**Kick-off memo: tracked response robot with arm**

The emergency team at our chemical works needs a tracked robot with an arm. It goes into a spill or gas release ahead of people, opens doors, finds the source and helps to contain it. We build one a year. The team's own small workshop will look after it.

**Getting there**
- Pass doorways 800 mm clear.
- Climb plant stairs with steps 200 mm high and 240 mm deep, about 40°.
- Turn on stair landings: the base, with the arm lifted clear, may be no longer than 1.2 m there.
- Drive at 0.4 m/s or more on the level, for an hour on one charge.
- Weigh no more than 350 kg, the limit of the response van's tail lift.

**Working there**
- Reach 1.4 m from the shoulder to the finger tips, and carry 18 kg at full reach.
- Grip objects up to 85 mm wide.
- Open doors that have a round knob, a lever or a key lock.
- Drag an obstacle clear with a pull of 500 N.
- Show the operator both the hand's work and the surroundings, with sound both ways.
- Report combustible gas and oxygen at the hand.

**Safety**
- Rooms may hold ignitable gas. Nothing on the robot may set it off; work to the IEC 60079 series. The station has compressed air at 6 bar.
- If control is lost, all drives must stop and the arm must hold its load.

**Fits**
- The operator stands up to 100 m away, on our existing control cable, which ends in an M16 plug. The cable will snag, so the plug must take no pull.

**Upkeep**
- Two people with hand tools must be able to change belts and batteries. The batteries will be heavy, so nobody should have to lift them out of the robot.

Processes and suppliers are open.

# The design

## What the limits mean in newtons

I size the drives for the full 350 kg, 3,434 N.

- **Stairs.** Step edges lie √(200² + 240²) = 312 mm apart. With a friction of 0.25 in the tracks, the pull is 3,434 × (0.64 + 0.25 × 0.77) = 2.86 kN.
- **Arm.** The grip point lies up to 1.54 m from the shoulder, so 18 kg gives 272 N m. The arm itself, estimated at 30 kg centred 0.75 m out, adds 220 N m.
- **Gas.** Motors, batteries and electronics are all possible ignition sources.

## Choices that shape the robot

| Question | Chosen | Rejected, and why |
|---|---|---|
| Stairs and landings | Short track with a swinging section at each corner | Fixed long track: a 1,322 mm span plus wheels exceeds 1.2 m. Short track alone: 482 mm between axles often rests on one edge |
| Ignitable gas | Clean air at 500 Pa in every electrical room | Flameproof cases: fifteen drives would each need a heavy case and a flame gap at the shaft |
| Swinging the sections | One motor per pair, with a cross shaft | One motor per section: four drives, which must be kept level with each other |
| Overview camera | Boom that circles the torso | Fixed mast: it would stand in the arm's ±160° sweep |

With the sections lowered, the tracks span 2 × (241 + 420) = 1,322 mm and always cover at least four step edges.

## Tracks that fold

Each main wheel is one toothed drum. It carries the section belt inboard and the main belt outboard, so one motor a side drives everything. Plastic rails back the lower runs, and a roller presses on each upper run to set the tension.

Each section hangs on a sleeve, on whose outer end the main wheel runs. A self-locking worm drive turns the cross shaft, and a 66:17 gear pair at each end turns the sleeves.

## An arm that is also an air duct

Torso, shoulder and elbow share one cartridge: frameless motor, 160:1 strain-wave gear, brake and encoder. The links are 152.4 mm tubes. Their bored ends are 2.7 mm thick, and 490 N m stresses them to about 13 MPa, screw holes counted, and to some three times that at the holes' edges, against a yield strength of 240 MPa. Their width gives stiffness and room for air and leads. The forearm sits 164 mm off the elbow axis, so it folds beside the upper arm.

| Axis | Needs | Has, rated |
|---|---|---|
| Track, each side | 2.86 kN / 2 × 0.118 m = 169 N m | 95 × 30/14, 200 N m |
| Section pair | half the weight at 0.42 m, 721 N m | 225 × 66/17, 850 N m |
| Shoulder | about 490 N m | 520 N m |
| Elbow | about 210 N m | 380 N m |
| Torso, on a 10° side slope | 490 × sin 10° = 85 N m | 380 N m |
| Wrist pitch | 18 kg at 0.254 m, plus the hand: 48 N m | 55 N m |
| Wrist yaw | 18 kg at 0.214 m, plus the hand: about 40 N m | 55 N m |
| Wrist roll | 18 kg held 110 mm off axis, 19 N m | 20 N m |
| Camera boom, on stairs | about 12 N m | 8 × 104/20, 40 N m |
| Camera pan and tilt, each | about 1 N m at most | 4 N m |
| Winch | 500 N | 15 N m / 26.5 mm = 566 N |

The fingers are parallelogram links worked by a self-locking screw. Its 1,100 N gives 550 × 15.6/54.9 = 156 N at each pad, or about 140 N after friction.

## Keeping gas out

Before a mission, 42 l/min of station air flows for 20 minutes. That is 840 l through about 105 l of rooms, or eight changes. Flow switches at seven outlets and five pressure transducers must agree before the robot wakes. A 1.7 l tank at 15.2 MPa then makes up leaks. It holds about 255 l, enough for 4 l/min over an hour; a leak test must show that the rooms lose less.

## Making one a year

Nearly everything is cut from stock. Only the wrist bellows needs a mould.

| Pieces | Material | Process | What it asks of the shape |
|---|---|---|---|
| Hull sides, deck, section arms, lid | 6061-T6 plate | Laser, then drill or mill | Flat, in stock thicknesses |
| Hull belly, chassis, boxes, tool holder | 5052-H32 sheet | Laser, brake, some welding | Open bends |
| Joint housings, side plates, turret | 6061-T6 | Turn and mill | Bores reached from the ends |
| Arm tubes, camera housing | 6061-T6 tube | Saw, drill; arm tubes bored | Stock sections |
| Main wheels | 6061-T6 | Turn, hob | Straight teeth right across |
| Output hubs, rotor shafts, finger links | 7075-T6 | Turn, mill | Compact, highly loaded |
| Sleeves, gears, cross shafts | 42CrMo4 | Turn, hob, broach, harden | Hexagons for reversing torque |
| Rollers; rails | Acetal; HDPE, both antistatic | Turn; mill | Plain sections |
| Gaskets | NBR, foam | Cut from sheet | Flat frames |
| Bellows | Antistatic CR rubber | Compression mould | Folds that strip off a core |

Motors with their reducers, bearings, the wrist unit, belts, batteries, computer, valves and winch are bought.

## Leads through turning joints

The torso harness has two loose turns under the motor, then rises through the hollow shaft inside a steel liner. Outside loops cross the shoulder and elbow. An amplifier in the forearm drives elbow, wrist and gripper, so only supply, bus and signals pass the elbow's 19-pin plug. An eye bolt in the deck is to take the control cable's pull; the cable grip and shackle aren't in the model yet.

Two contactors in series cut the drives when the heartbeat is lost for 0.1 s or the stop button is pressed. The arm's brakes close without current.

## Assembly and service

The order is hull and drives, track sections and belts, deck with torso, chassis, batteries, lid, arm, wrist, gripper, and last the camera boom. A cover in each hull end gives access to the chain. With the hull on stands, a main belt slips off sideways once its roller and the wheel covers are off. For a section belt, the main belt and its rail come off first, then the section's own roller. The battery tray winds down to the floor on two M6 rods, while the robot stands on its lowered sections. Only the worm drives then hold it up, so stands must go under both hull ends first.

## Check against the brief

| Target | Verdict |
|---|---|
| One a year | Met; the bellows mould serves a single piece |
| 800 mm doorway | Met, 712 mm |
| Base 1.2 m | Met, 1.06 m from tank clamps to key tool, with the sections up and the camera boom turned back |
| Stairs | Torque is enough; grip to be tested, and balance on the slope to be worked out from the weighed robot's centre of gravity |
| 0.4 m/s | Met, 0.49 m/s |
| One hour | To be tested; emptied within an hour, the batteries give about 60% of their 1,320 Wh, some 790 Wh, against an estimated 770 W |
| 350 kg | Met by estimate, 275 to 311 kg; to be weighed |
| Reach 1.4 m | Met, 1.55 m |
| 18 kg at full reach | Missed for smooth loads over about 7 kg, which need a cradle; by a handle, rim or neck to be tested, for the shoulder has only 6% in hand |
| 85 mm grip | Met, 99 mm |
| Knob, lever, key | To be tested; the key must be cut for the site's lock |
| 500 N pull | Winch met, 566 N on the drum's first layer and 508 N on its second; line's end missed: held by its bar, its unhardened 8 mm pin bends at 500 N × 41 mm, about 410 MPa, so it needs a hook or a thicker pin |
| Views, sound, gas readings | Met on the robot: two cameras, speaker, microphone, sampling at the hand; the operator's screen, sound and controls must still be added |
| No ignition | Missed so far: the hand camera, speaker and microphone lie outside the purged rooms, and the gas sensor and sample pump draw the gas in; for these five, and for all that stays live if the air fails, parts certified for the site's gas must still be found and fitted in. Belts, rollers, rails and bellows are antistatic; the purge, to IEC 60079-2, surface temperatures, and static on belts and rails are to be tested |
| Stop and hold | To be tested; the computer must also stop its heartbeat when the control cable fails, which isn't shown |
| Control cable | M16 socket and eye bolt fitted; the cable grip and shackle must still be added, and the team must give the plug's pin layout; signal over 100 m to be tested |
| Belts and batteries | Batteries met; belts to be tested, for the idling wheels' covers have locked threads, which a pin wrench in their two 8 mm holes must free; a strap wrench would find only 2 mm of rim |

These points stay open:

- With 18 kg at full reach ahead, the front sections must be on the floor, or the robot can tip. The shoulder lies 64 mm ahead of the front axles, so load and arm make 18 × 1.60 + 30 × 0.81 = 53 kg m about them. The rest, 245 kg centred by estimate 0.2 m behind them, makes only 49 kg m. While the sections are up, the computer therefore keeps the whole arm within 0.7 m of the shoulder, measured level, where load and arm make at most 48 × 0.764 = 36.7 kg m. That is for standing on a level floor: the 12 kg m left over put the centre of all 293 kg only about 40 mm behind the front axles, so a slope or a hard stop can still tip the robot. With a load it must therefore drive on lowered front sections, or with the arm drawn in further while they are up; a test must show how far. The weighing must confirm the 0.2 m.
- The fingers hold 18 kg only by a handle, rim or neck. By friction alone, 2 × 0.5 × 140 N with a safety factor of two holds about 7 kg. Heavier smooth loads need a cradle that hangs from the jaws on a grooved shank, like the door tool; its weight comes off the 18 kg, so the team must agree to less, or the arm must be rated for both. Its form, and how the robot gets a load into it, must still be worked out. The hand must be kept level with it, for only friction stops the shank from sliding off the ends of the jaws.
- Straightening the wrist sucks air into the bellows. At the unit's full 45° a second, I estimate that the hand would lose about 180 Pa on average and more at the peak, which can cross the 250 Pa trip level. The computer therefore turns pitch and yaw at half that speed, which cuts the loss to a quarter, about 45 Pa on average. The hand's reading isn't averaged, since that can hide a leak. A test must show that the peak stays clear of the trip level.
- The 20-minute purge delays every start. If the team can't wait that long, the restrictor, the outlets with their flow switches, and the relief valve must all pass more air.

The model that follows lacks the cradle, the certified parts, a sound end for the winch line, and the control cable's grip and shackle. Please don't release it for building until all four are settled.

design.py (build123d, millimetres) builds the pieces and their assembly, and ends with product, the parts list, where each made piece names the folder of its shop programs. Its other words: bodies: what moves as one, the first standing still; joins: how the copies of a body hold; joints: a tree, each at 0 in the pose drawn; stops: copies that meet at the end of a range; loops: pins that close a linkage; couples: gears, screws, belts and cables; rolls: how it runs on the floor; cables: drawn only; order: each copy with the way it comes from, and how far; show: about six seconds of the product at work; along: threaded on before the wire is fixed; slings: cloth or cord fast to two bodies; yearly: how many are made in a year; spec: the ratings, loads, sizes and flows of such a product; drives: what moves each axis; tools: tool points with their payload; tolerances: datums, sizes and fits that matter, by piece. Part 1 of 6:

FILE: design.py
"""A tracked, pressurised emergency response robot with a six-axis arm and a camera boom."""

from contextlib import contextmanager
from math import acos, asin, atan2, cos, degrees, hypot, pi, radians, sin, tan

from build123d import *


# ------------------------------------------------------------------ sizes

# Stock plate and sheet
HALF_INCH, QUARTER_INCH, PLATE, SHEET = 12.7, 6.35, 4.76, 3.04
PLAY, WIDE_PLAY = 0.05, 0.12  # off a spigot's diameter; the second from 130 up
PILOT_PLAY = 0.01  # off the pilots that centre a strain-wave gear; each is turned to suit its mate, as measured
TIGHT_BORE, TIGHT_SHAFT, SLIDING_BORE = 0.02, 0.01, 0.02  # bearing seats, N7 and k6, and the middle of H7 for an outer ring that floats
LEAD_IN = 0.5
DOWEL_TIGHT, DOWEL_FREE = {6: 5.98, 8: 7.98, 10: 9.98}, {6: 6.03, 8: 8.03, 10: 10.03}  # reamed, for m6 pins

SECTION_UP = {"front": 34.5, "rear": 57}
UPPER_LEAN, FOREARM_DIP, WRIST_UP = 16.8, 33.3, 15.8
BOOM_HEADING, CAMERA_HEADING, CAMERA_UP = 108, -35, 6

# Tracks; sizes along an axle count from the robot's middle plane
AXLE_X, AXLE_Z = 241, 150
WHEEL_R, TIP_R, TIP_FLANGE_R, COVER_R = 116, 92, 105, 128
BELT_PITCH, TOOTH_H, TOOTH_W, TOOTH_FOOT, TOOTH_TIP = 20, 5, 60, 10, 6.5  # the belts' inside teeth, ISO 17396 T20
WHEEL_MODULE, WHEEL_TEETH, WHEEL_SHIFT = 6, 37, 0.65  # cut by a stock hob and topped, for a T20 pulley's gaps of 11.3 at 50 degrees, but deeper
BELT_W, BELT_T, CLEAT_H, CLEAT_PITCH = 70, 14, 20, 62
RIB_W, RIB_H = 10, 8  # the main belt's guide rib
SECTION_BELT_Y, MAIN_BELT_Y = 239, 314
SECTION_L = 420
ROLLER_AT, ROLLER_R = (214, 58), 39
MIDDLE_ROLLER_Z, MIDDLE_ROLLER_R = 219, 33
ARM_IN = 187
ARM_OUT = ARM_IN + HALF_INCH
ARM_PILOT, ARM_PCD = 57, 80
WHEEL_IN, WHEEL_HUB_FACE, COVER_IN, COVER_OUT = 203, 340, 350, 356
WHEEL_BEARINGS, SLEEVE_BEARINGS, TIP_BEARINGS = (262, 288), (120, 147), (207, 249)
COVER_PCD = 90
TIP_OUT, ROLLER_SEAT, ROLLER_PIN = 278, 67, 20
RAIL_LOW, RAIL_H, RAIL_OUT, RAIL_SINK = TOOTH_H + 0.5, 48, 273, 18  # heights over the belt's inner face; its teeth slide on the rail
RAIL_BOLTS = [(156, 27), (268, 27)]  # along and above the lower run
RUN_SLOPE = degrees(atan2(WHEEL_R - TIP_R, (SECTION_L**2 - (WHEEL_R - TIP_R) ** 2) ** 0.5))
MAIN_RAIL_IN, MAIN_RAIL_T, MAIN_RAIL_SINK = 324, 25, 14
MAIN_RAIL_BOLTS = [(x, 61) for x in (-86, 0, 86)]
POSTS, POST_D, STUB_D = [(-40, 98), (40, 98)], 44.45, 31.75
ROLLER_FOOT_D, ROLLER_FOOT_T, ROLLER_FOOT_SCREWS, TENSION_SLOT = 100, 11, (-38, 38), 25
ROLLER_UP, ROLLER_DOWN, SADDLE_Z = 7, 15, 118  # the middle roller's travel, and the rail bracket's dip under it

# Hull and its drives
HULL_X, HULL_Y, HULL_Z, HULL_CHINE = 375, 175, 56, 72
DECK_Z = 323
HULL_IN, HULL_TOP = HULL_Y - HALF_INCH, DECK_Z - HALF_INCH
BELLY_BEND, BULKHEAD_X, HULL_LIP = 8, 117, 5
WEB_Y, WEB_SCREW_Z, WEB_SHIM = -42, (180, 291), 0.91
GEAR_MODULE, GEAR_TEETH, PINION_TEETH, GEAR_Y, GEAR_W = 2.5, 66, 17, 127, 28
GEAR_HUB, GEAR_WEB, GEAR_DRUM, GEAR_DISH = 92, 112, 154, 144
SLEEVE_HEX, AXLE_HEX, CROSS_HEX, HEX_CORNER = 44, 25.4, 22.225, 0.8  # across the flats that carry the reversing torques
CROSS_ANGLE, CROSS_D, CAP_SEAT, CAP_PCD, CROSS_FLOAT = 60, 25.4, 58, 72, 0.5
CHAIN_PITCH, CHAIN_ROWS, CHAIN_W, SPROCKET_TEETH, MOTOR_SPROCKET_TEETH, CHAIN_Y = 12.7, 13.92, 31, 30, 14, -67  # ISO 606 08B-2, 44 links
MOTOR_ANGLE, MOTOR_SPAN, TRACK_MOTOR_PCD, WORM_PCD = 124, 135.5, 65, 85
IDLER_BOLT, IDLER_THROW, IDLER_ANGLE, IDLER_TEETH = (238, 254), 6, 70, 13  # the chain's idler, which its eccentric moves in by 12 as the chain wears
IDLER_PIN, IDLER_PIN_L, IDLER_FOOT, IDLER_FLATS, IDLER_HUB, END_PLAY = 28, 56, 34, 22, (9, 41), 0.3
SERVICE_Y, SERVICE_Z, SERVICE_LAP = (-142, -62), (150, 290), 14  # the opening in each end of the hull, to tension and oil the chain
HULL_GAUGE, HULL_PURGE, BULKHEAD_AIR = (70, 150), (120, 280), (146, 80)  # across the hull, and height
HOUSING_SEAT, HOUSING_PCD = 92, 108
AXLE_ENDS, AXLE_SEAT = (50, 344), 28
DECK_SCREWS = [(x, s * (HULL_Y - HALF_INCH / 2)) for x in (-355, 215, 355) for s in (-1, 1)]
TUB_SCREWS = [(x, s * (HULL_IN - HALF_INCH / 2)) for x in (-290, -95, 95) for s in (-1, 1)]  # through chassis and deck, which lift off as one
DECK_GROOVE, DECK_GROOVE_W, DECK_GROOVE_DEPTH, DECK_FOAM = (HULL_X + 1.5, HULL_Y - 6), 8, 2, 3  # the gasket's groove over the hull's rim: half its length and width, outside
CLEAT_W, CLEAT_L = 19.05, 30
FLOOR_WAYS, WAY_D, WAY_BORE, WAY_TIGHT = [(-85, 0), (150, -112), (-150, 112)], 32, 28, 0.4  # for cables and air, lined with rubber
BATTERY, BATTERY_Y, STRAP_Y, TIE_ROD_L = (229, 138, 210), 69.2, 144.5, 230
LOWERING_RODS, LOWERING_ROD_L, BATTERY_VENTS = [(22, -STRAP_Y), (-22, STRAP_Y)], 470, [(60, -146), (-60, 146)]
CONNECTOR_SIZE, CONNECTOR_SCREWS = (46, 107, 21), [(-14, -30), (14, -30)]
HATCH_X, HATCH_Y, HATCH_Z, HATCH_T, HATCH_FOAM = 135, 152, HULL_Z - HULL_LIP, 7.94, 7
BATTERY_Z = HATCH_Z - 2.5
HATCH_SCREWS = [(x, s * (HULL_Y - HALF_INCH / 2)) for x in (-105, -35, 35, 105) for s in (-1, 1)]

# Chassis
CHASSIS_REAR, CHASSIS_FRONT, LID_Z = -334, 182, 530
WALL_INSET, TUB_BEND, RIM_W, GASKET_T, GASKET_GAP = 4, 4, 22, 1.5, 1.25
FLOOR_Z = DECK_Z + SHEET
RIM_TOP = LID_Z - PLATE - GASKET_GAP
TUB_TOP = RIM_TOP - QUARTER_INCH
FRONT_WALL_X, REAR_WALL_X = CHASSIS_FRONT - WALL_INSET, CHASSIS_REAR + WALL_INSET
BOX_REAR, BOX_FRONT, BOX_OUT, BOX_Z = -170, 150, 355, 327
BOX_FLANGE_W, BOX_WINDOW_Z, BOX_FOAM, BOX_GAP = 19, (338, 510), 3, 2
BOX_SCREWS = [(x, z) for x in (BOX_REAR + SHEET + BOX_FLANGE_W / 2, BOX_FRONT - SHEET - BOX_FLANGE_W / 2) for z in (365, 430, 495)]
BOX_BLEED_AT = (BOX_REAR, 330, 500)
BOX_BLANKS = [(BOX_FRONT, y, 395) for y in (217, 324)]  # screws that close the holes for a bracket
AMP_X, AMP_Z, AMP_SIZE, AMP_SCREWS = [-106 + 48 * k for k in range(5)], 440, (25, 129, 76), 55
AMP_SLOT_Z, AMP_SLOT = 352, (264, 24)
STRIP_Y, STRIP_SIZE, STRIP_SCREWS = 112, (210, 40, 35), 111
COMPUTER_AT, COMPUTER_SIZE, COMPUTER_FEET = (-216, -18), (170, 190, 134), (70, 104)
CONTACTORS, FUSE_AT, FOOT_SPAN = [(-33, -5), (-60, -65)], (-60, 65), 48
BOARD_AT, BOARD_SIZE, BOARD_T, BOARD_LIFT = (50, 0), (100, 160), 1.6, 10  # Eurocard
BOARD_SCREWS = [(x, y) for x in (-45, 45) for y in (-75, 0, 75)]
BOARD_SOCKETS = {"supply": (-38, 60), "return": (-38, 40), "computer": (-38, 18), "first contactor": (-33, -1), "stop": (-38, -20), "second contactor": (-38, -44),
                 "brakes": (-38, -60), "front": (38, -60), "chassis": (38, -42), "rear": (38, -24), "flow": (38, 22), "hand": (38, 42), "camera": (38, 60)}
DUCT_Z, DUCT_D = 356, 38
DUCT_SEAL_D, DUCT_SEAL_BACK, DUCT_MOUTH = 35, 3.5, 5  # the groove of a 2 mm O-ring, from the duct's end, and its lead-in in the torso housing
MANIFOLD_Y, MANIFOLD_Z, MANIFOLD_SIZE, MANIFOLD_SCREWS, RELIEF_AT = -147, 404, (40, 44, 144), 50, 30
LEVER_L, LEVER_W, LEVER_DIP = 34, 8, 30  # the purge valve's
FLOW_SWITCH, BLEED_BORE, BLEED_STUD, ORIFICE = (9, 16), 3, 9, 0.9
SPEAKER_AT, MICROPHONE_AT, SPEAKER_SCREWS = (135, 425), (135, 365), 24
STOP_AT, TETHER_AT, AIR_AT, GAUGE_AT = (-20, 498), (112, 348), (151, 432), (-135, 400)  # on the rear wall
TETHER_EYE_AT, EYE_BOLT_L = (-358, 0), 17  # the tether's cable grip is shackled to an eye bolt in the deck's tail, so that its plug takes no pull
ISOLATOR_AT, ISOLATOR_L = (116, 498), 33
SWITCH_AT, CHARGE_AT, PURGE_INLET_AT, WINCH_LEAD_AT, BOOM_LEAD_AT = (40, 498), (-128, 348), (70, 346), (-140, 500), (85, 440)
GROMMET_D, GROMMET_BORE = 12, 8
TANK_X, TANK_Z, TANK_D, TANK_L, CRADLE_Y, CRADLE_SCREWS = -398, 432, 110, 270, (-95, 45), 35
WINCH_Y, WINCH_MOUNT, WINCH_Z = -112, (-298, -186), 548
WINCH_BLOCK, WINCH_TOP, DRUM_X, HANDLE_POSTS, HANDLE_Z = (-288, -193), 608, -322, (-275, -249), 655
WINCH_SCREWS = [(x, WINCH_Y + y) for x in (-276, -206) for y in (-22, 22)]
WINCH_AIR_X, WINCH_BLEED_Z = -241, 590
HOLDER_Y, HOLDER_X, HOLDER_Z, KEY_X = 130, 400, 459, 565
HOLDER_W, HOLDER_BEND, HOLDER_FOOT = 64, 10, 360
FORK_X, FORK_THROAT, FORK_SEAT = KEY_X - 58, 13.5, (35, 28)  # where the door tool hangs by its head
HOLDER_SCREWS = [(HOLDER_FOOT, HOLDER_Y + y) for y in (-14, 14)]

# Joint cartridge, the same in torso, shoulder and elbow; z runs from motor to output
RATIO = 160
SPLINE_D, SPLINE_PCD, SPLINE_Z, SPLINE_T = 135, 120, -5, 17  # strain-wave gear, size 40
LEDGE_D, LEDGE_Z, MOTOR_BAY_D = 106, -15, 137
INPUT_SEAL, OUTPUT_SEAL = (45, 55, 6), (70, 85, 8)  # shaft seals, ISO 6194, which shut the gear's grease in
FLEX_Z, FLEX_PCD, FLEX_BOSS, HUB_D, HUB_Z = 48, 52, 66, 65, 75
STATOR_D, STATOR_Z, ROTOR_BORE = 115, (-46, -21), 74  # frameless motor 115 x 25
SHAFT_BORE, WAVE_PCD, WAVE_Z = 21, 36, -8
SPLINE_SCREWS, HUB_DOWEL_L, HUB_DOWEL_END = 12, 40, 7
CUP_FLOOR, CUP_BACK, BRAKE_PCD, CAP_SCREW_PCD = -59, -68, 52, 146
CUP_SLOT, CUP_AIR_HOLES, RETAINER_PCD, LINER_GUIDE_PCD, SPRING_ROOM = 30, 12, 112, 117, 1.5

# Torso
TORSO_X, TORSO_D, TORSO_TOP, TORSO_FOOT_PCD = 305, 190, 531, 172
TORSO_DRIVE_Z = 475
RING_D, RING_BORE, RING_T, RING_Z, RING_FLAT = 236, 184, 17, (479, 514), 112
RING_JOURNAL, RING_PLAY, BUSH_D, BUSH_PROUD = RING_BORE - WIDE_PLAY, 0.15, 192, 0.3  # the lower bush's faces carry the boom
RING_AIR_W, RING_SEAL_D, RING_SEAL_W, RING_SEAL_Z = 6.4, 187.4, 2.7, 5.85  # the air groove, and those of a 2 mm O-ring on each side of it
TIE_FLAT, TIE_W = 108, 90
RING_GEAR_MODULE, RING_GEAR_TEETH, BOOM_PINION_TEETH, RING_GEAR_Z = 2, 104, 20, (RING_Z[0] + RING_T + RING_PLAY, 513.5)
SLEW_D, RING_GEAR_TIGHT, RING_GEAR_PCD, RING_GEAR_TOP = 165, 0.03, 173, TORSO_TOP + 3
SLEW_T, SLEW_INNER_PCD, SLEW_OUTER_PCD = 22, 97, 148  # crossed-roller bearing 80 x 165 x 22
TURRET_PLATE_D, TURRET_PLATE_TOP, TURRET_SCREW_Z = 168, 569, 561
TURRET_BAND_D, TURRET_BAND_W = 186, 18  # the recess in which its screws lie
TURRET_SHOULDER, TURRET_TOP, TURRET_TOP_D, TURRET_ROOF = 592, 624, 150, 614
PEDESTAL_W, PEDESTAL_PCD, TURRET_GLAND_Z, TURRET_GLAND_R = 120, 100, 604, 73

# Shoulder, upper arm and elbow
SHOULDER_Z, UPPER_L = 741, 663
DRUM_R, DRUM_Y, CAP_Y = 78, 58, 66
PLATE_IN, PLATE_T, PLATE_W, PLATE_L, PLATE_ROUND = 67, 20, 132, 112, 6
PLATE_SCREWS = [(-48, 82), (0, 97), (48, 82), (-46, 99), (46, 99)]
PLATE_DOWELS, PLATE_DOWEL_L = [(-28, 95), (28, 95)], 24
CHANNEL_X, CHANNEL_Y, CHANNEL_Z = (11, 21), (38, 90), 14.5  # the air's way across a joint, four drillings in the idle plate
PLATE_GALLERY, CHEEK_WAY_X, CHEEK_WAY_D = (68, 98, 16), 15, 11  # the groove that feeds them, and the ways on through the clevis
MAGNET_PCD, MAGNET_START = 58, {"shoulder": 54, "elbow": 90}
PLATE_TAPS, PLATE_PLUG = [(39, -25), (CHANNEL_X[0], 83)], (38, 83)  # set screws in the shoulder plate: two taps for the leak test, and a tooling hole
CHEEK_IN, CHEEK_W, CHEEK_START, CHEEK_AIR = 48, 124, 68, 55
TUBE_D, TUBE_WALL, TUBE_SCREWS = 152.4, 3.175, 20
PLUG_FLANGE, PLUG_FLOOR, PLUG_L, PLUG_SCREW, PLUG_BORE, PLUG_SEAL = 4, 8, 26, 13, 126, 19
TUBE_SEAT, SEAL_D, SEAL_W = 147, 143, 3.3  # the bored ends, and the groove of a 2.5 mm O-ring
PLUG_D = TUBE_SEAT - 0.15
CLEVIS_GLAND_X = -52
SHOULDER_LOOP = [(116, 0, 604), (142, 138, 664), (170, 68, 738)]  # corners of the harness; it bows to the far side, for 400 mm of free length
ELBOW_LOOP = [(-122, 16, 636), (-104, 50, 746), (-16, 72, 806)]  # corners on the upper arm; it bows to the far side too
PLUG_TURN = 60  # the plug's backshell is set toward the far side, so that its lead passes beside the upper tube
COIL_R, COIL_Z, COIL_PITCH = 56, DUCT_Z + 3, 14  # the harness's two turns under the torso's motor
COIL_TAIL = [(-68, 4, 330), (-9, 61, 332), (0, 0, 381)]  # and its corners from there into the liner

# Forearm; z runs along the tube, which lies FORE_OFFSET above the elbow's axis
FORE_OFFSET, FORE_START, FORE_END = 164, 105, 482
BRACKET_W, BRACKET_Y, BRACKET_TIP, PLUG_AT = 74, 46, 62, 165
BRACKET_ANGLE, BRACKET_L = degrees(atan2(FORE_OFFSET, FORE_START)), hypot(FORE_OFFSET, FORE_START)
BRACKET_SCREWS = [(x, y) for x in (-43, 20) for y in (-36, 36)]
LEAD_WAY_D, LEAD_WAY_Y, SOCKET_Y = 20, -21.5, -13
SCALLOP_D, SCALLOP_AT, SCALLOP_ANGLE = 72, 115, 20  # the harness's way out, where the far half of the bracket swings over the gland
TRAY_Z, TRAY_T, FORE_SCREWS, FORE_SCREW_START = 342, 10, 6, 18
PORT_Z, PORT_COVER_L, PORT_COVER_ANGLE = 276, 36, 40  # on the tube's underside
PORT_D, PORT_SCREWS = 14, 13
ARM_AMP_X, ARM_AMP_SIZE, ARM_AMP_SCREWS = 41, (22, 60, 100), 20
SENSOR_AT, PUMP_AT, TRAY_WAY = (31, 0), (-28, 0), 52
EXHAUST_Z, EXHAUST_ANGLE = TRAY_Z - 45, -50  # the sample leaves on the far side
COLLAR_D, COLLAR_END, WRIST_PCD = 170, 506, 116
COLLAR_AIR_PCD, COLLAR_AIR_D = 128, 16  # the bellows breathes through these, past the wrist's flange
CUFF_D, CUFF_Z = 162, (FORE_END + 5, FORE_END + 15)  # the bellows' seat, behind a bead

# Wrist and gripper; x runs toward the finger tips
WRIST_Z, YAW_X, HEAD_X, FLANGE_X, HEAD_D = 606, 40, 74, 120, 76
FLANGE_PCD = 50  # ISO 9409-1-50-4-M6
WRIST_SLACK, WRIST_BEND = 52, 18  # the hand's leads bow so far aside in the forearm, and pay out as the wrist bends
HAND_WAY, HAND_GAUGE, HAND_FLOW, HAND_BLEED = 22, (23.5, 0), (-24, 0), (7, -25)
BELLOWS_WALL, CREST, VALLEY, CUFF_X, HEAD_BEAD, CUFF_STRETCH = 2, 5, 6, (104, 117), 77.6, 0.3
BELLOWS_ROWS = [((503, 93), (502, -106)), ((530, 92), (531, -114)), ((558, 92), (563, -121)), ((586, 91), (597, -124)),
                ((613, 89), (634, -118)), ((639, 84), (670, -105)), ((661, 76), (700, -82)), ((680, 70), (717, -46))]  # top and bottom, every second fold
HAND_L, HAND_W, HAND_H, HAND_WALL, LINK_T = 64, 106, 54, 14, 16
LINK_L, LINK_PIVOT, GUIDE_OFFSET, CRANK_L, CRANK_ANGLE, PIN_D = 55, (46, 28), (-6, 17), 17, 20, 6
LINK_OPEN, LINK_POSE = 48, -3
JAW_L, JAW_H, PAD_L, PAD_T, PAD_SQUEEZE, TOOL_T = 46, 34, 32, 3, 0.3, 12.7
GRIP_MOTOR_D, GRIP_MOTOR_X, GRIP_MOTOR_PCD, SCREW_LEAD = 32, 6, 26, 1.25
EYE_X, EYE_Z, EYE_D, EYE_SCREWS = 24, 43, 22, 27
TOOL_AT, TOOL_L, HANDLE_SWING, TOOL_HEAD_D, TOOL_HEAD_T, HANDLE_D, HANDLE_L = 134, 102, 26, 54, 34, 46, 164
TOOL_RING, TOOL_RING_SINK, HOOK_Z, HOOK_W = (40, 24, 5), 3, 137, 22  # the rubber that turns a knob, and the notch for a lever

# Camera boom; x runs out from the torso's axis
BOOM_W, BOOM_Z, BOOM_TOP, BOOM_ROOT, BOOM_PLATE_X = 95, 535, 587, 98, 152
PINION_X = RING_GEAR_MODULE * (RING_GEAR_TEETH + BOOM_PINION_TEETH) / 2
BOOM_SCREWS, RING_SCREW_Y, BOOM_MOTOR_PCD = [(x, y) for x in (119, 145) for y in (-41, 41)], 30, 32
MAST_X, MAST_D, MAST_TOP, MAST_PCD = 245, 95, 731, 82
MAST_Z, BOOM_AIR_X, BOOM_GLAND = BOOM_TOP + SHEET, 176, (180, BOOM_W / 2, 561)
SERVO_D, SERVO_L, SERVO_FLANGE, SERVO_PCD, SERVO_OUT_PCD = 56, 46, 76, 66, 28
YOKE_Z, YOKE_W, YOKE_Y, YOKE_TOP, TILT_Z = MAST_TOP + 1, 64, 50, 905, 852
TILT_SIZE, TILT_Y, TILT_PLUG = (110, 88), 48, (46, 20)
CAMERA_W, CAMERA_L = 88.9, 140
CAMERA_BLEED_Z = -45
CAMERA_SCREWS, CAMERA_SCREW_SINK, CAMERA_WAY = [(x, y) for x in (-46, 46) for y in (-18, 18)], 34, -17
CAMERA_BLOCK, CAMERA_RAIL_W = (50, 56, 104), 12

# ISO metric screws: pitch, tap drill, clearance hole, counterbore
METRIC = {3: (0.5, 2.5, 3.4, 6.5), 4: (0.7, 3.3, 4.5, 8), 5: (0.8, 4.2, 5.5, 10), 6: (1, 5, 6.6, 11), 8: (1.25, 6.8, 9, 15), 10: (1.5, 8.5, 11, 18)}
# Bearings: bore, outside, width, the inner ring's shoulder
BEARINGS = {"608": (8, 22, 7, 12.5), "NJ2204": (20, 47, 18, 29.7), "6205": (25, 52, 15, 33.6), "6805": (25, 37, 7, 28.8),
            "6008": (40, 68, 15, 49), "32010": (50, 80, 20, 62), "6816": (80, 100, 10, 86), "6913": (65, 90, 13, 73)}
SEAT = {name: round(sizes[1] - TIGHT_BORE, 2) for name, sizes in BEARINGS.items()}
JOURNAL = {name: sizes[0] + TIGHT_SHAFT for name, sizes in BEARINGS.items()}
SLIDING_SEAT = {name: round(sizes[1] + SLIDING_BORE, 2) for name, sizes in BEARINGS.items()}
CIRCLIPS = {25: (23.9, 1.2, 31), 28: (26.6, 1.5, 35)}  # DIN 471 by shaft: groove, thickness, outside; a groove is 0.1 wider
CUP_W, SLEEVE_SEAL = 15.5, (58, 80, 8)  # the tapered bearing's outer ring, and the shaft seal outside it

# ------------------------------------------------------------------ ways of drawing

UP, DOWN, AHEAD, BACK, LEFT, RIGHT = (0, 0, 1), (0, 0, -1), (1, 0, 0), (-1, 0, 0), (0, 1, 0), (0, -1, 0)
HANGING, STANDING = (Align.CENTER, Align.CENTER, Align.MAX), (Align.CENTER, Align.CENTER, Align.MIN)
CUT, KEEP = Mode.SUBTRACT, Mode.INTERSECT


def polar(r, angle, origin=(0, 0)):
    return (origin[0] + r * cos(radians(angle)), origin[1] + r * sin(radians(angle)))


def spun(point, angle, origin=(0, 0)):
    return polar(hypot(*point), degrees(atan2(point[1], point[0])) + angle, origin)


def frame(origin, z=UP, x=None):
    return Plane(origin, x_dir=x or (AHEAD if abs(Vector(z).normalized().X) < 1e-9 else LEFT if abs(z[1]) < 1e-9 else UP), z_dir=z).location


def seats(out, points):
    """Places for holes or screws on a face that looks toward out."""
    return [frame(p, out) for p in points]


def level(z, points, out=UP):
    return seats(out, [(x, y, z) for x, y in points])


def ring(pcd, count, start=0, centre=(0, 0)):
    return [polar(pcd / 2, start + 360 * k / count, centre) for k in range(count)]


def corners(x, y, centre=(0, 0)):
    return [(centre[0] + a, centre[1] + b) for a in (-x, x) for b in (-y, y)]


def radial(d, count, z, start=0):
    return [frame((x * d / 2, y * d / 2, z), (x, y, 0), UP) for x, y in ring(2, count, start)]


def holes(places, d, depth):
    with Locations(*places):
        Cylinder(d / 2, depth, align=HANGING, mode=CUT)


def pointed(places, d, depth):
    """Holes that end in the drill's point."""
    holes(places, d, depth)
    with Locations(*[place * Pos(0, 0, -depth) for place in places]):
        Cone(0, d / 2, 0.3 * d, align=HANGING, mode=CUT)


def tapped(places, m, depth):
    """Blind threads, with the tap drill's run-on."""
    holes(places, m, depth)
    holes(places, METRIC[m][1], depth + 2 * METRIC[m][0])


def cleared(places, m, depth, sink=0):
    holes(places, METRIC[m][2], depth)
    if sink:
        holes(places, METRIC[m][3], sink)


def mouths(places, d, size=LEAD_IN):
    with Locations(*places):
        Cone(d / 2, d / 2 + size, size, align=HANGING, mode=CUT)


def countersunk(places, m, depth):
    cleared(places, m, depth)
    mouths(places, METRIC[m][2], (2.24 * m - METRIC[m][2]) / 2)


def rod(d, z0, z1, centre=(0, 0), mode=Mode.ADD):
    with Locations((*centre, z0)):
        Cylinder(d / 2, z1 - z0, align=STANDING, mode=mode)


def block(x, y, z, mode=Mode.ADD):
    with Locations((x[0], y[0], z[0])):
        Box(x[1] - x[0], y[1] - y[0], z[1] - z[0], align=Align.MIN, mode=mode)


def both(half):
    return (-half, half)


def lathed(*points, edge=LEAD_IN):
    """The half section of a round piece from (diameter, z) corners; square outside corners get a lead-in."""
    p = [Vector(d / 2, z) for d, z in points]
    sense = sum(a.cross(b).Z for a, b in zip(p, p[1:] + p[:1]))
    outline = []
    for a, b, c in zip(p[-1:] + p, p, p[1:] + p[:1]):
        u, v = b - a, c - b
        sharp = edge and b.X > 0 and abs(u.dot(v)) < 1e-9 and u.cross(v).Z * sense > 0 and min(u.length, v.length) > 2.5 * edge
        outline += [b - u.normalized() * edge, b + v.normalized() * edge] if sharp else [b]
    return Plane.XZ * Face(Wire.make_polygon(outline))


def sleeve(outside, bore, z0, z1, edge=0):
    return lathed((bore, z0), (outside, z0), (outside, z1), (bore, z1), edge=edge)


def outline(points, on=Plane.XY):
    """A flat shape from corners (x, y) or (x, y, radius)."""
    with BuildSketch() as shape:
        anticlockwise = sum(a[0] * b[1] - a[1] * b[0] for a, b in zip(points, points[1:] + points[:1])) > 0
        Polygon(*[p[:2] for p in points[:: 1 if anticlockwise else -1]], align=None)
        for x, y, r in [p for p in points if len(p) == 3]:
            fillet(shape.vertices().sort_by_distance((x, y, 0))[0], r)
    return on * shape.face()


def panel(x, y, r, z=0):
    return outline([(x[0], y[0], r), (x[1], y[0], r), (x[1], y[1], r), (x[0], y[1], r)], Plane.XY.offset(z))


def band(wheels, grow=0):
    """The loop that runs anticlockwise round (centre, radius) wheels; a negative radius presses in from outside."""
    wheels = [(Vector(*c), r + grow) for c, r in wheels]
    ways = []
    for (a, ra), (b, rb) in zip(wheels, wheels[1:] + wheels[:1]):
        ways.append(degrees(atan2((b - a).Y, (b - a).X) - acos((ra - rb) / (b - a).length)))
    edges = []
    for k, (c, r) in enumerate(wheels):
        come, go = ways[k - 1], ways[k]
        half = (go - come) % 360 / 2 if r > 0 else -((come - go) % 360) / 2
        after, ra = wheels[(k + 1) % len(wheels)]
        edges += [Edge.make_three_point_arc(*(c + Vector(*polar(r, a)) for a in (come, come + half, go))),
                  Edge.make_line(c + Vector(*polar(r, go)), after + Vector(*polar(ra, go)))]
    return Wire(edges)


def hoop(wheels, inner, outer, z):
    return Pos(0, 0, z) * Face(band(wheels, outer), [band(wheels, inner)])


def gear(module, teeth, z, shift=0, tip=None, backlash=0.15):
    """Involute teeth of 20 degrees, one of them on +x."""
    pitch, thickness = module * teeth / 2, module * (pi / 2 + 2 * shift * tan(radians(20))) - backlash
    base, tip, root = pitch * cos(radians(20)), tip or pitch + module, pitch + (shift - 1.25) * module
    involute = lambda r: tan(acos(base / r)) - acos(base / r)
    half = lambda r: degrees(thickness / (2 * pitch) + involute(pitch) - involute(max(r, base)))
    low = max(base, root)
    radii = [low + (tip - low) * f for f in (0, 0.1, 0.35, 0.65, 1)]
    at = lambda r, angle: Vector(*polar(r, angle), z)
    edges, step = [], 360 / teeth
    for a in (step * k for k in range(teeth)):
        for s in (-1, 1):
            edges.append(Edge.make_spline([at(r, a + s * half(r)) for r in radii]))
            if root < low:
                edges.append(Edge.make_line(at(root, a + s * half(low)), at(low, a + s * half(low))))
        edges.append(Edge.make_three_point_arc(at(tip, a - half(tip)), at(tip, a), at(tip, a + half(tip))))
        edges.append(Edge.make_three_point_arc(at(root, a + half(low)), at(root, a + step / 2), at(root, a + step - half(low))))
    return Face(Wire(edges))


def hexagon(flats, z0, z1, mode=Mode.ADD, corner=0):
    with BuildSketch(Plane.XY.offset(z0)) as shape:
        RegularPolygon(flats / 2, 6, major_radius=False)
        if corner:
            fillet(shape.vertices(), corner)
    extrude(shape.sketch, z1 - z0, mode=mode)


def six_flats(flats, z0, z1):
    with BuildSketch(Plane.XY.offset(z0)) as scrap:
        Circle(flats)
        RegularPolygon(flats / 2, 6, major_radius=False, mode=CUT)
    extrude(scrap.sketch, z1 - z0, mode=CUT)


# DIN 6885 keys by shaft: width, height, depth in the shaft, depth in the hub
KEYS = {10: (3, 3, 1.8, 1.4), 25: (8, 7, 4, 3.3), 25.4: (8, 7, 4, 3.3)}


def hub_keyway(d, z0, z1):
    block((0, d / 2 + KEYS[d][3]), both(KEYS[d][0] / 2), (z0, z1), CUT)


def key_seat(d, z):
    return frame((d / 2 - KEYS[d][2], 0, z), AHEAD, UP)


def shaft_keyway(d, z, length):
    extrude(key_outline(d, length, key_seat(d, z)), 12, mode=CUT)


def key_outline(d, length, place=Location()):
    with BuildSketch() as shape:
        SlotOverall(length, KEYS[d][0])
    return place * shape.face()


def slot(x, y, length, width, z, angle=0):
    with BuildSketch() as shape:
        SlotOverall(length, width, rotation=angle)
    return Pos(x, y, z) * shape.face()


def folded(points, thickness, radius, on=Plane.XY):
    """The edge view of a bent sheet, whose outside runs through the points with the metal on its left."""
    p = [Vector(*q) for q in points]
    ways = [(b - a).normalized() for a, b in zip(p, p[1:])]
    left = [Vector(-w.Y, w.X) for w in ways]
    near, far = [points[0]], [tuple(p[0] + left[0] * thickness)[:2]]
    for k in range(1, len(p) - 1):
        turns_left = ways[k - 1].cross(ways[k]).Z > 0
        near.append((*points[k], radius + thickness * turns_left))
        far.append((*tuple(p[k] + (left[k - 1] + left[k]) * (thickness / (1 + left[k - 1].dot(left[k]))))[:2], radius + thickness * (not turns_left)))
    return outline(near + [points[-1], tuple(p[-1] + left[-1] * thickness)[:2]] + far[::-1], on)


def side_view(y):
    """The x-z plane at y; extruding goes toward -y."""
    return Plane.XZ.offset(-y)


# ------------------------------------------------------------------ hull

CROSS_AT = polar(GEAR_MODULE * (GEAR_TEETH + PINION_TEETH) / 2, CROSS_ANGLE, (AXLE_X, AXLE_Z))
MOTOR_AT = polar(MOTOR_SPAN, MOTOR_ANGLE, (AXLE_X, AXLE_Z))
BELLY = [(-HULL_X, HULL_TOP), (-HULL_X, HULL_Z + HULL_CHINE), (HULL_CHINE - HULL_X, HULL_Z),
         (HULL_X - HULL_CHINE, HULL_Z), (HULL_X, HULL_Z + HULL_CHINE), (HULL_X, HULL_TOP)]
BELLY_FLOOR, WEB_MIDDLE = HULL_Z + PLATE, WEB_Y + HALF_INCH / 2
GAUGE_SIZE = (9, 14)
SERVICE_SCREWS = [(y, z) for y in (SERVICE_Y[0] - SERVICE_LAP / 2, SERVICE_Y[1] + SERVICE_LAP / 2) for z in (SERVICE_Z[0] + 4 + 44 * k for k in range(4))]
IDLER_AT = polar(IDLER_THROW, IDLER_ANGLE, IDLER_BOLT)


def make_hull_side():
    """Lies in x and y as the hull does in x and z."""
    with BuildPart() as side:
        x, z = HULL_X + HULL_LIP, HULL_Z - HULL_LIP  # the weld's land round the belly
        chine = HULL_CHINE + 3
        extrude(outline([(-x, HULL_TOP), (-x, z + chine, 15), (chine - x, z, 15), (x - chine, z, 15), (x, z + chine, 15), (x, HULL_TOP)]), HALF_INCH / 2, both=True)
        face = HALF_INCH / 2
        for end in (-1, 1):
            axle, cross = (end * AXLE_X, AXLE_Z), (end * CROSS_AT[0], CROSS_AT[1])
            holes(level(face, [axle]), HOUSING_SEAT, HALF_INCH)
            holes(level(face, [cross]), CAP_SEAT, HALF_INCH)
            countersunk(level(face, ring(HOUSING_PCD, 6, 30, axle)), 6, HALF_INCH)
            holes(level(face, ring(CAP_PCD, 4, 0, cross)), 5, HALF_INCH)
        cleared(level(face, POSTS), 10, HALF_INCH)
        holes(level(face, [(x, MIDDLE_ROLLER_Z) for x in ROLLER_FOOT_SCREWS]), 10, HALF_INCH)
        tapped(seats(LEFT, [(s * x, HULL_TOP, 0) for x, y in DECK_SCREWS if x > 0 < y for s in (-1, 1)]), 6, 12)
        tapped(seats(RIGHT, [(x, HATCH_Z, 0) for x, y in HATCH_SCREWS if y > 0]), 6, 12)
    return side.part


def make_hull_belly():
    with BuildPart() as belly:
        extrude(folded(BELLY, PLATE, BELLY_BEND, side_view(0)), HULL_IN, both=True)
        extrude(panel(both(BULKHEAD_X), both(HATCH_Y), 4, HULL_Z), PLATE, mode=CUT)
        for end in (-1, 1):
            wall = Rot(0, 0, 90 - 90 * end) * Plane.YZ.offset(HULL_X).location
            cleared([wall * p for p in level(0, [(WEB_MIDDLE, z) for z in WEB_SCREW_Z])], 6, PLATE)
            holes([wall * p for p in level(0, [HULL_GAUGE, HULL_PURGE, *SERVICE_SCREWS])], 5, PLATE)
            extrude(wall * panel(SERVICE_Y, SERVICE_Z, 10), -PLATE, mode=CUT)
    return belly.part


def service_blank(thickness, hole):
    """x lies across the hull, y is the height; z = 0 is the face toward the hull."""
    extrude(panel(*((a - SERVICE_LAP, b + SERVICE_LAP) for a, b in (SERVICE_Y, SERVICE_Z)), 10), thickness)
    holes(level(thickness, SERVICE_SCREWS), hole, thickness)


def make_service_cover():
    with BuildPart() as cover:
        service_blank(PLATE, METRIC[5][2])
    return cover.part


def make_service_gasket():
    with BuildPart() as gasket:
        service_blank(GASKET_T, 6)
        extrude(panel(SERVICE_Y, SERVICE_Z, 10), GASKET_T, mode=CUT)
    return gasket.part


def make_bulkhead():
    """Parts a drive housing from the battery bay, whose purge air leaves by the low hole; x lies across the hull."""
    with BuildPart() as wall:
        extrude(panel(both(HULL_IN), (BELLY_FLOOR, HULL_TOP), 1), QUARTER_INCH)
        countersunk(level(0, [(WEB_MIDDLE, z) for z in WEB_SCREW_Z], DOWN), 6, QUARTER_INCH)
        holes(level(QUARTER_INCH, [BULKHEAD_AIR]), 16, QUARTER_INCH)
    return wall.part


def floor_seats():
    """Where the units on the chassis floor are screwed down, by screw size."""
    return {5: corners(*COMPUTER_FEET, COMPUTER_AT), 3: [(BOARD_AT[0] + x, BOARD_AT[1] + y) for x, y in BOARD_SCREWS],
            4: [(x + s * FOOT_SPAN / 2, y) for x, y in (*CONTACTORS, FUSE_AT) for s in (-1, 1)] + corners(STRIP_SCREWS, STRIP_Y, (BOX_MIDDLE, 0))}


def rim_strip(inset):
    """The plan of the deck's groove, narrowed by inset on each side."""
    (x, y), r = DECK_GROOVE, DECK_GROOVE_W + 2
    outer, inner = (panel(both(x - d), both(y - d), r - d, HULL_TOP) for d in (inset, DECK_GROOVE_W - inset))
    return Face(outer.outer_wire(), [inner.outer_wire()])


def make_deck():
    """Bears on the hull's sides outside its gasket, so that the screws clamp metal on metal."""
    with BuildPart() as deck:
        nose = TORSO_X + TORSO_D / 2 + 5
        extrude(panel((-HULL_X - 5, nose), both(HULL_Y), 4, HULL_TOP), HALF_INCH)
        extrude(rim_strip(0), DECK_GROOVE_DEPTH, dir=UP, mode=CUT)
        countersunk(level(DECK_Z, DECK_SCREWS), 6, HALF_INCH)
        cleared(level(DECK_Z, ring(TORSO_FOOT_PCD, 8, 22.5, (TORSO_X, 0))), 6, HALF_INCH)
        for m, spots in floor_seats().items():
            holes(level(DECK_Z, spots), m, HALF_INCH)
        cleared(level(DECK_Z, TUB_SCREWS), 6, HALF_INCH)
        holes(level(DECK_Z, HOLDER_SCREWS + LOWERING_RODS), 6, HALF_INCH)
        holes(level(DECK_Z, ring(TORSO_FOOT_PCD, 2, 90, (TORSO_X, 0))), DOWEL_FREE[8], HALF_INCH)
        holes(level(DECK_Z, FLOOR_WAYS), WAY_D - WAY_TIGHT, HALF_INCH)
        holes(level(DECK_Z, [TETHER_EYE_AT]), 10, HALF_INCH)
    return deck.part


def make_deck_gasket():
    """Shuts the drive housings and the battery bay at the hull's rim, and passes inside the deck's screws"""
    with BuildPart() as gasket:
        extrude(Pos(0, 0, DECK_GROOVE_DEPTH) * rim_strip(0.5), DECK_FOAM, dir=DOWN)
        holes(level(HULL_TOP + DECK_GROOVE_DEPTH, DECK_SCREWS), 6, DECK_FOAM)
    return gasket.part


def make_drive_web():
    """Carries a track motor and a section motor; z = 0 is the face toward the chain."""
    ends = (BULKHEAD_X + QUARTER_INCH + WEB_SHIM, HULL_X - PLATE - WEB_SHIM)
    with BuildPart() as web:
        extrude(panel(ends, (WEB_SCREW_Z[0] - 12, HULL_TOP - 7), 2), -HALF_INCH)
        holes(level(0, [MOTOR_AT]), 50, HALF_INCH)
        holes(level(0, [CROSS_AT]), 44, HALF_INCH)
        cleared(level(0, ring(TRACK_MOTOR_PCD, 4, 0, MOTOR_AT)), 6, HALF_INCH)
        cleared(level(0, ring(WORM_PCD, 4, 45, CROSS_AT)), 8, HALF_INCH)
        holes(level(0, [IDLER_BOLT]), 10, HALF_INCH)
        for x, out in zip(ends, (BACK, AHEAD)):
            tapped(seats(out, [(x, z, -HALF_INCH / 2) for z in WEB_SCREW_Z]), 6, 16)
    return web.part


IDLER_CLIP_Z = IDLER_HUB[1] + END_PLAY


def make_idler_eccentric():
    """Carries the chain's idler; it is turned by its flats and clamped by one bolt. z = 0 lies on the web."""
    pin, foot, (groove, thickness, _) = IDLER_PIN - PLAY, IDLER_HUB[0] - END_PLAY, CIRCLIPS[IDLER_PIN]
    lip = IDLER_CLIP_Z + thickness + 0.1
    with BuildPart() as eccentric:
        revolve(lathed((0, 0), (IDLER_FOOT, 0), (IDLER_FOOT, foot), (pin, foot), (pin, IDLER_CLIP_Z), (groove, IDLER_CLIP_Z), (groove, lip), (pin, lip), (pin, IDLER_PIN_L), (0, IDLER_PIN_L)))
        for s in (-1, 1):
            block(both(IDLER_PIN), sorted((s * IDLER_FLATS / 2, s * IDLER_PIN)), (IDLER_PIN_L - 10, IDLER_PIN_L), CUT)
        holes(level(IDLER_PIN_L, [(-IDLER_THROW, 0)]), 10.5, IDLER_PIN_L)
    return eccentric.part


def make_web_shim():
    """Fills what the weld leaves at each end of a web, once its worm wheel is in line with the bores; x lies across the hull."""
    with BuildPart() as shim:
        extrude(panel((WEB_Y, WEB_Y + HALF_INCH), (WEB_SCREW_Z[0] - 12, HULL_TOP - 7), 2), WEB_SHIM)
        cleared(level(WEB_SHIM, [(WEB_MIDDLE, z) for z in WEB_SCREW_Z]), 6, WEB_SHIM)
    return shim.part


def make_deck_cleat():
    """Welded inside the hull's top edge; z runs along the hull and y = 0 lies under the deck."""
    with BuildPart() as cleat:
        block(both(HALF_INCH / 2), (-CLEAT_W, 0), both(CLEAT_L / 2))
        holes(seats(LEFT, [(0, 0, 0)]), 6, CLEAT_W)
    return cleat.part


def make_battery_tray():
    """Is wound down to the floor with both batteries, while the robot stands on its lowered sections; the charger feeds that move if they are flat."""
    with BuildPart() as tray:
        extrude(panel(both(HATCH_X), both(HULL_Y), 6, HATCH_Z), -HATCH_T)
        extrude(panel(both(BATTERY[0] / 2 + 0.8), both(BATTERY_Y + BATTERY[1] / 2 + 0.8), 6, BATTERY_Z), HATCH_Z - BATTERY_Z, mode=CUT)
        countersunk(level(HATCH_Z - HATCH_T, HATCH_SCREWS, DOWN), 6, HATCH_T)
        holes(level(HATCH_Z, [(0, y) for y in both(STRAP_Y)]), 6, HATCH_T)
        holes(level(HATCH_Z, BATTERY_VENTS), 5, HATCH_T)
    return tray.part


def make_tray_gasket():
    with BuildPart() as gasket:
        extrude(panel(both(HATCH_X - 2), both(HULL_IN - 0.3), 2, HATCH_Z), HATCH_FOAM)
        extrude(panel(both(BULKHEAD_X + 1), both(HATCH_Y), 4, HATCH_Z), HATCH_FOAM, mode=CUT)
    return gasket.part


def make_battery_bar():
    """Holds the batteries on their tray. The lowering rods run in the deck's threads: they are wound up until the lock nuts at their feet carry this bar,
    and then down, by 380 at most, where their heads meet the chassis floor. The floor under the raised robot is 316 below the tray."""
    with BuildPart() as bar:
        extrude(panel(both(32), both(STRAP_Y + 7), 4), QUARTER_INCH)
        cleared(level(QUARTER_INCH, [(0, -STRAP_Y), (0, STRAP_Y), *LOWERING_RODS]), 6, QUARTER_INCH)
        holes(level(QUARTER_INCH, CONNECTOR_SCREWS), 5, QUARTER_INCH)
    return bar.part


# ------------------------------------------------------------------ axles and track sections; z runs outward along the axle


SLEEVE_SHOULDER = SLEEVE_BEARINGS[1] + BEARINGS["32010"][2]
SLEEVE_SEAL_Y = SLEEVE_SHOULDER + 0.5


def make_axle_housing():
    """Holds the cups of two tapered roller bearings back to back."""
    seat, shoulder = SEAT["32010"], (SLEEVE_BEARINGS[0] + BEARINGS["32010"][2], SLEEVE_BEARINGS[1])
    start, flange, end = shoulder[0] - CUP_W, HULL_IN - HALF_INCH, SLEEVE_SEAL_Y + SLEEVE_SEAL[2]
    with BuildPart() as housing:
        revolve(lathed((seat, start), (HOUSING_SEAT, start), (HOUSING_SEAT, flange), (124, flange), (124, HULL_IN), (HOUSING_SEAT - PLAY, HULL_IN),
                       (HOUSING_SEAT - PLAY, end), (seat, end), (seat, shoulder[1]), (72, shoulder[1]), (72, shoulder[0]), (seat, shoulder[0])))
        holes(level(HULL_IN, ring(HOUSING_PCD, 6, 30)), 6, HALF_INCH)
    return housing.part


def spacer(size, places):
    """Lies between a pair's inner rings, so that the nut or screw clamps no balls or rollers; it is faced to the width of the outer rings' shoulder."""
    bore, _, width, _ = BEARINGS[size]
    with BuildPart() as tube:
        revolve(sleeve(bore + 8, bore + 0.2, places[0] + width, places[1], LEAD_IN))
    return tube.part


def make_sleeve_spacer():
    return spacer("32010", SLEEVE_BEARINGS)


def make_wheel_spacer():
    return spacer("6008", WHEEL_BEARINGS)


def make_tip_spacer():
    return spacer("6205", TIP_BEARINGS)


SLEEVE_ENDS, SLEEVE_BUSH = (80, 314), (30, 34, 20)


def make_section_sleeve():
    """Swings the section; the main wheel runs on its outer end and the drive axle through it."""
    a, b = SLEEVE_ENDS
    seat_end, bush, seal = WHEEL_BEARINGS[1] + 14, SLEEVE_BUSH[1] - TIGHT_BORE, SLEEVE_SEAL[0]
    with BuildPart() as tube:
        revolve(lathed((bush, a), (40, a), (40, GEAR_HUB - 2), (37.8, GEAR_HUB - 2), (37.8, GEAR_HUB + 1), (43, GEAR_HUB + 1), (50, GEAR_HUB + 3), (50, SLEEVE_SHOULDER), (seal, SLEEVE_SHOULDER),
                       (seal, ARM_IN - 10), (100, ARM_IN - 10), (100, ARM_IN), (ARM_PILOT - PLAY, ARM_IN), (ARM_PILOT - PLAY, ARM_OUT), (48, ARM_OUT),
                       (48, WHEEL_BEARINGS[0]), (40, WHEEL_BEARINGS[0]), (40, seat_end), (37.8, seat_end), (37.8, seat_end + 3), (40, seat_end + 3), (40, b),
                       (33, b), (33, a + SLEEVE_BUSH[2]), (bush, a + SLEEVE_BUSH[2])))
        holes(level(ARM_IN, ring(ARM_PCD, 6)), 10, 10)
        six_flats(SLEEVE_HEX, GEAR_HUB, SLEEVE_BEARINGS[0] + 1)
    return tube.part


def make_section_gear():
    """Dished round the axle housing, so that its teeth lie between the sleeve's bearings and beside the cross shaft's."""
    floor = SLEEVE_BEARINGS[0]
    with BuildPart() as wheel:
        extrude(gear(GEAR_MODULE, GEAR_TEETH, GEAR_Y), GEAR_W)
        revolve(lathed((0, GEAR_HUB), (68, GEAR_HUB), (68, GEAR_WEB), (GEAR_DRUM, GEAR_WEB), (GEAR_DRUM, GEAR_Y + 1), (0, GEAR_Y + 1)))
        rod(GEAR_DISH, floor, GEAR_Y + GEAR_W, mode=CUT)
        holes(level(floor, ring(106, 6, 30)), 30, floor - GEAR_WEB)
        hexagon(SLEEVE_HEX + PLAY, GEAR_HUB, floor, CUT, HEX_CORNER)
    return wheel.part


PINION_Y, CROSS_BEARING_Y = GEAR_Y - 7, GEAR_Y + GEAR_W + 1
CROSS_END = CROSS_BEARING_Y + BEARINGS["NJ2204"][2]
WORM_W, WORM_KEY_L = 92, 90
WORM_Y = WEB_Y + HALF_INCH + WORM_W / 2


def make_section_pinion():
    with BuildPart() as pinion:
        extrude(gear(GEAR_MODULE, PINION_TEETH, GEAR_Y - 1), GEAR_W + 2)
        rod(34, PINION_Y, CROSS_BEARING_Y)
        hexagon(CROSS_HEX + 2 * PLAY, PINION_Y, CROSS_BEARING_Y, CUT, HEX_CORNER)
    return pinion.part

def make_cross_shaft():
    """Floats endwise in its roller bearings, by more than the welded hull's width strays."""
    end = JOURNAL["NJ2204"]
    half = [(CROSS_D, CROSS_BEARING_Y - 1.5), (22, CROSS_BEARING_Y), (end, CROSS_BEARING_Y), (end, CROSS_END), (0, CROSS_END)]
    with BuildPart() as shaft:
        revolve(lathed(*[(d, -z) for d, z in half[::-1]], *half))
        six_flats(CROSS_HEX, PINION_Y, CROSS_BEARING_Y)
        six_flats(CROSS_HEX, -CROSS_BEARING_Y, -PINION_Y)
        shaft_keyway(CROSS_D, WORM_Y, WORM_KEY_L)
    return shaft.part


CAP_TOP = HULL_Y + 5


def make_shaft_cap():
    seat, start, floor = SEAT["NJ2204"], CROSS_BEARING_Y + CROSS_FLOAT, CROSS_END + CROSS_FLOAT
    with BuildPart() as cap:
        revolve(lathed((seat, start), (CAP_SEAT - PLAY, start), (CAP_SEAT - PLAY, HULL_Y), (86, HULL_Y), (86, CAP_TOP), (0, CAP_TOP), (0, floor + 1.5), (40, floor + 1.5), (40, floor), (seat, floor)))
        countersunk(level(CAP_TOP, ring(CAP_PCD, 4)), 5, CAP_TOP - HULL_Y)
    return cap.part


def make_drive_axle():
    a, b = AXLE_ENDS
    journal, bush_end = SLEEVE_BUSH[0] - PLAY, SLEEVE_ENDS[0] + SLEEVE_BUSH[2] + 2
    with BuildPart() as axle:
        revolve(lathed((0, a + 0.5), (25, a + 0.5), (journal, a + 2), (journal, bush_end), (31.75, bush_end), (31.75, b - 2.5), (25, b - 0.5), (0, b - 0.5)))
        tapped(level(a + 0.5, [(0, 0)], DOWN) + level(b - 0.5, [(0, 0)]), 10, 19)
        six_flats(AXLE_HEX, a, a + AXLE_SEAT)
        six_flats(AXLE_HEX, b - AXLE_SEAT, b)
    return axle.part


def make_drive_hub():
    start, top = AXLE_ENDS[1] - AXLE_SEAT, COVER_IN - 2
    pilot = SEAT["6008"] - PLAY
    with BuildPart() as hub:
        revolve(lathed((0, start), (pilot, start), (pilot, WHEEL_HUB_FACE), (110, WHEEL_HUB_FACE), (110, top), (42, top), (42, AXLE_ENDS[1]), (0, AXLE_ENDS[1])))
        cleared(level(top, ring(COVER_PCD, 6)), 6, 8)
        hexagon(AXLE_HEX + PLAY, start, AXLE_ENDS[1], CUT)
    return hub.part


HUB_THREAD, HUB_THREAD_Z, RIM_BORE = 72, 330, 200  # M72 x 1.5


def make_main_wheel():
    """One toothed drum carries the section belt inboard and the main belt outboard."""
    inner, outer = WHEEL_BEARINGS
    seat, width = SEAT["6008"], BEARINGS["6008"][2]
    rim, groove, relief = COVER_IN - 0.5, RIB_W / 2 + 0.5, HUB_THREAD_Z - 4
    with BuildPart() as wheel:
        extrude(gear(WHEEL_MODULE, WHEEL_TEETH, WHEEL_IN, WHEEL_SHIFT, WHEEL_R), rim - WHEEL_IN)
        revolve(sleeve(240, 2 * (WHEEL_R - RIB_H - 2), MAIN_BELT_Y - groove, MAIN_BELT_Y + groove), mode=CUT)
        revolve(lathed((0, WHEEL_IN), (RIM_BORE, WHEEL_IN), (RIM_BORE, inner), (seat + 1, inner), (seat, inner + LEAD_IN), (seat, inner + width), (61, inner + width), (61, outer), (seat, outer),
                       (seat, relief), (HUB_THREAD + 1, relief), (HUB_THREAD + 1, HUB_THREAD_Z), (HUB_THREAD, HUB_THREAD_Z), (HUB_THREAD, WHEEL_HUB_FACE),
                       (RIM_BORE, WHEEL_HUB_FACE), (RIM_BORE, rim), (0, rim), edge=0), mode=CUT)
        revolve(sleeve(RIM_BORE, 112, inner + 16, WHEEL_HUB_FACE), mode=CUT)
        tapped(level(WHEEL_HUB_FACE, ring(COVER_PCD, 6)), 6, 16)
    return wheel.part


def cover_edge():
    return [(112, COVER_IN), (2 * COVER_R, COVER_IN), (2 * COVER_R, COVER_OUT - 3.5), (2 * COVER_R - 10, COVER_OUT), (0, COVER_OUT)]


def make_drive_cover():
    with BuildPart() as cover:
        revolve(lathed((0, COVER_OUT - 3), (40, COVER_OUT - 3), (40, COVER_IN - 2), (112, COVER_IN - 2), *cover_edge()))
        countersunk(level(COVER_OUT, ring(COVER_PCD, 6)), 6, 8)
    return cover.part


def make_plain_cover():
    """Screws into the idling wheel's hub."""
    with BuildPart() as cover:
        revolve(lathed((0, HUB_THREAD_Z), (HUB_THREAD, HUB_THREAD_Z), (HUB_THREAD, WHEEL_HUB_FACE - 3), (HUB_THREAD - 2.5, WHEEL_HUB_FACE - 3),
                       (HUB_THREAD - 2.5, WHEEL_HUB_FACE), (112, WHEEL_HUB_FACE), *cover_edge()))
        holes(level(COVER_OUT, ring(COVER_PCD, 2)), 8, 10)  # for a pin wrench
    return cover.part


def on_run(point):
    """From along and above the section belt's lower run to the arm's own x and y."""
    return spun((point[0], point[1] - WHEEL_R), RUN_SLOPE)


def make_section_arm():
    with BuildPart() as arm:
        lobes = [((0, 0), 58), (on_run(RAIL_BOLTS[0]), 20), (on_run(RAIL_BOLTS[1]), 20), ((SECTION_L, 0), 36), (ROLLER_AT, 32)]
        face = HALF_INCH / 2
        extrude(Face(band(lobes)), face, both=True)
        holes(level(face, [(0, 0)]), ARM_PILOT, HALF_INCH)
        cleared(level(face, ring(ARM_PCD, 6)), 10, HALF_INCH)
        holes(level(face, [(SECTION_L, 0)]), 16, HALF_INCH)
        holes(level(face, [on_run(p) for p in RAIL_BOLTS]), 10, HALF_INCH)
        extrude(slot(*ROLLER_AT, TENSION_SLOT, 11, 0, 90), face, both=True, mode=CUT)  # the section belt's tension
    return arm.part


def make_section_rail():
    """Backs the belt's lower run; counterbored from both faces, to fit either side."""
    half = (RAIL_OUT - ARM_OUT) / 2
    with BuildPart() as rail:
        extrude(outline([(92, RAIL_LOW, 3), (347, RAIL_LOW, 3), (347, 11, 3), (313, RAIL_H, 3), (120, RAIL_H, 3), (92, 12, 3)]), half, both=True)
        cleared(level(half, RAIL_BOLTS), 10, 2 * half)
        holes(level(half, RAIL_BOLTS) + level(-half, RAIL_BOLTS, DOWN), 26, RAIL_SINK)
    return rail.part


TIP_AXLE_END = TIP_BEARINGS[1] + 14.5


def make_tip_axle():
    start = ARM_IN + 1
    with BuildPart() as axle:
        revolve(lathed((0, start), (16 - PLAY, start), (16 - PLAY, ARM_OUT), (43, ARM_OUT), (43, ARM_OUT + 5), (33, ARM_OUT + 5), (33, TIP_BEARINGS[0]),
                       (JOURNAL["6205"], TIP_BEARINGS[0]), (JOURNAL["6205"], TIP_AXLE_END), (0, TIP_AXLE_END)))
        tapped(level(start, [(0, 0)], DOWN) + level(TIP_AXLE_END, [(0, 0)]), 10, 22)
    return axle.part


def make_tip_wheel():
    """A smooth idler, on which the belt's teeth ride."""
    inner, outer = TIP_BEARINGS
    seat, width = SEAT["6205"], BEARINGS["6205"][2]
    back, tread, flange = ARM_OUT + 1, (SECTION_BELT_Y - BELT_W / 2 - 0.5, SECTION_BELT_Y + BELT_W / 2 + 0.5), 2 * TIP_FLANGE_R
    with BuildPart() as wheel:
        revolve(lathed((seat, inner), (164, inner), (170, back), (flange, back), (flange, tread[0]), (2 * TIP_R, tread[0]), (2 * TIP_R, tread[1]), (flange, tread[1]),
                       (flange, TIP_OUT - 2), (flange - 8, TIP_OUT), (182, TIP_OUT), (168, TIP_OUT - 6), (88, TIP_OUT - 6), (88, outer + width), (seat, outer + width),
                       (seat, outer), (45, outer), (45, inner + width), (seat, inner + width)))
        revolve(sleeve(flange, 2 * (TIP_R - TOOTH_H), SECTION_BELT_Y - TOOTH_W / 2 - 1, SECTION_BELT_Y + TOOTH_W / 2 + 1), mode=CUT)
        with BuildSketch(Plane.XY.offset(inner)) as pockets:
            Circle(79)
            Circle(36, mode=CUT)
            for angle in (0, 60, 120):
                Rectangle(180, 10, rotation=angle, mode=CUT)
            fillet(pockets.vertices(), 10)
        extrude(amount=50, mode=CUT)
    return wheel.part


CAP_FACE = TIP_BEARINGS[1] + 15


def make_hub_cap():
    with BuildPart() as cap:
        revolve(lathed((11, CAP_FACE), (33, CAP_FACE), (33, CAP_FACE + 2), (76, CAP_FACE + 2), (76, CAP_FACE + 8), (70, CAP_FACE + 10), (11, CAP_FACE + 10)))
    return cap.part


def roller(radius):
    with BuildPart() as wheel:
        bore = ROLLER_PIN + 0.2
        revolve(lathed((bore, 0), (2 * radius, 0), (2 * radius, BELT_W), (39, BELT_W), (39, ROLLER_SEAT - 0.6), (bore, ROLLER_SEAT - 0.6), edge=1))
    return wheel.part


def make_section_roller():
    return roller(ROLLER_R)


def make_middle_roller():
    return roller(MIDDLE_ROLLER_R)
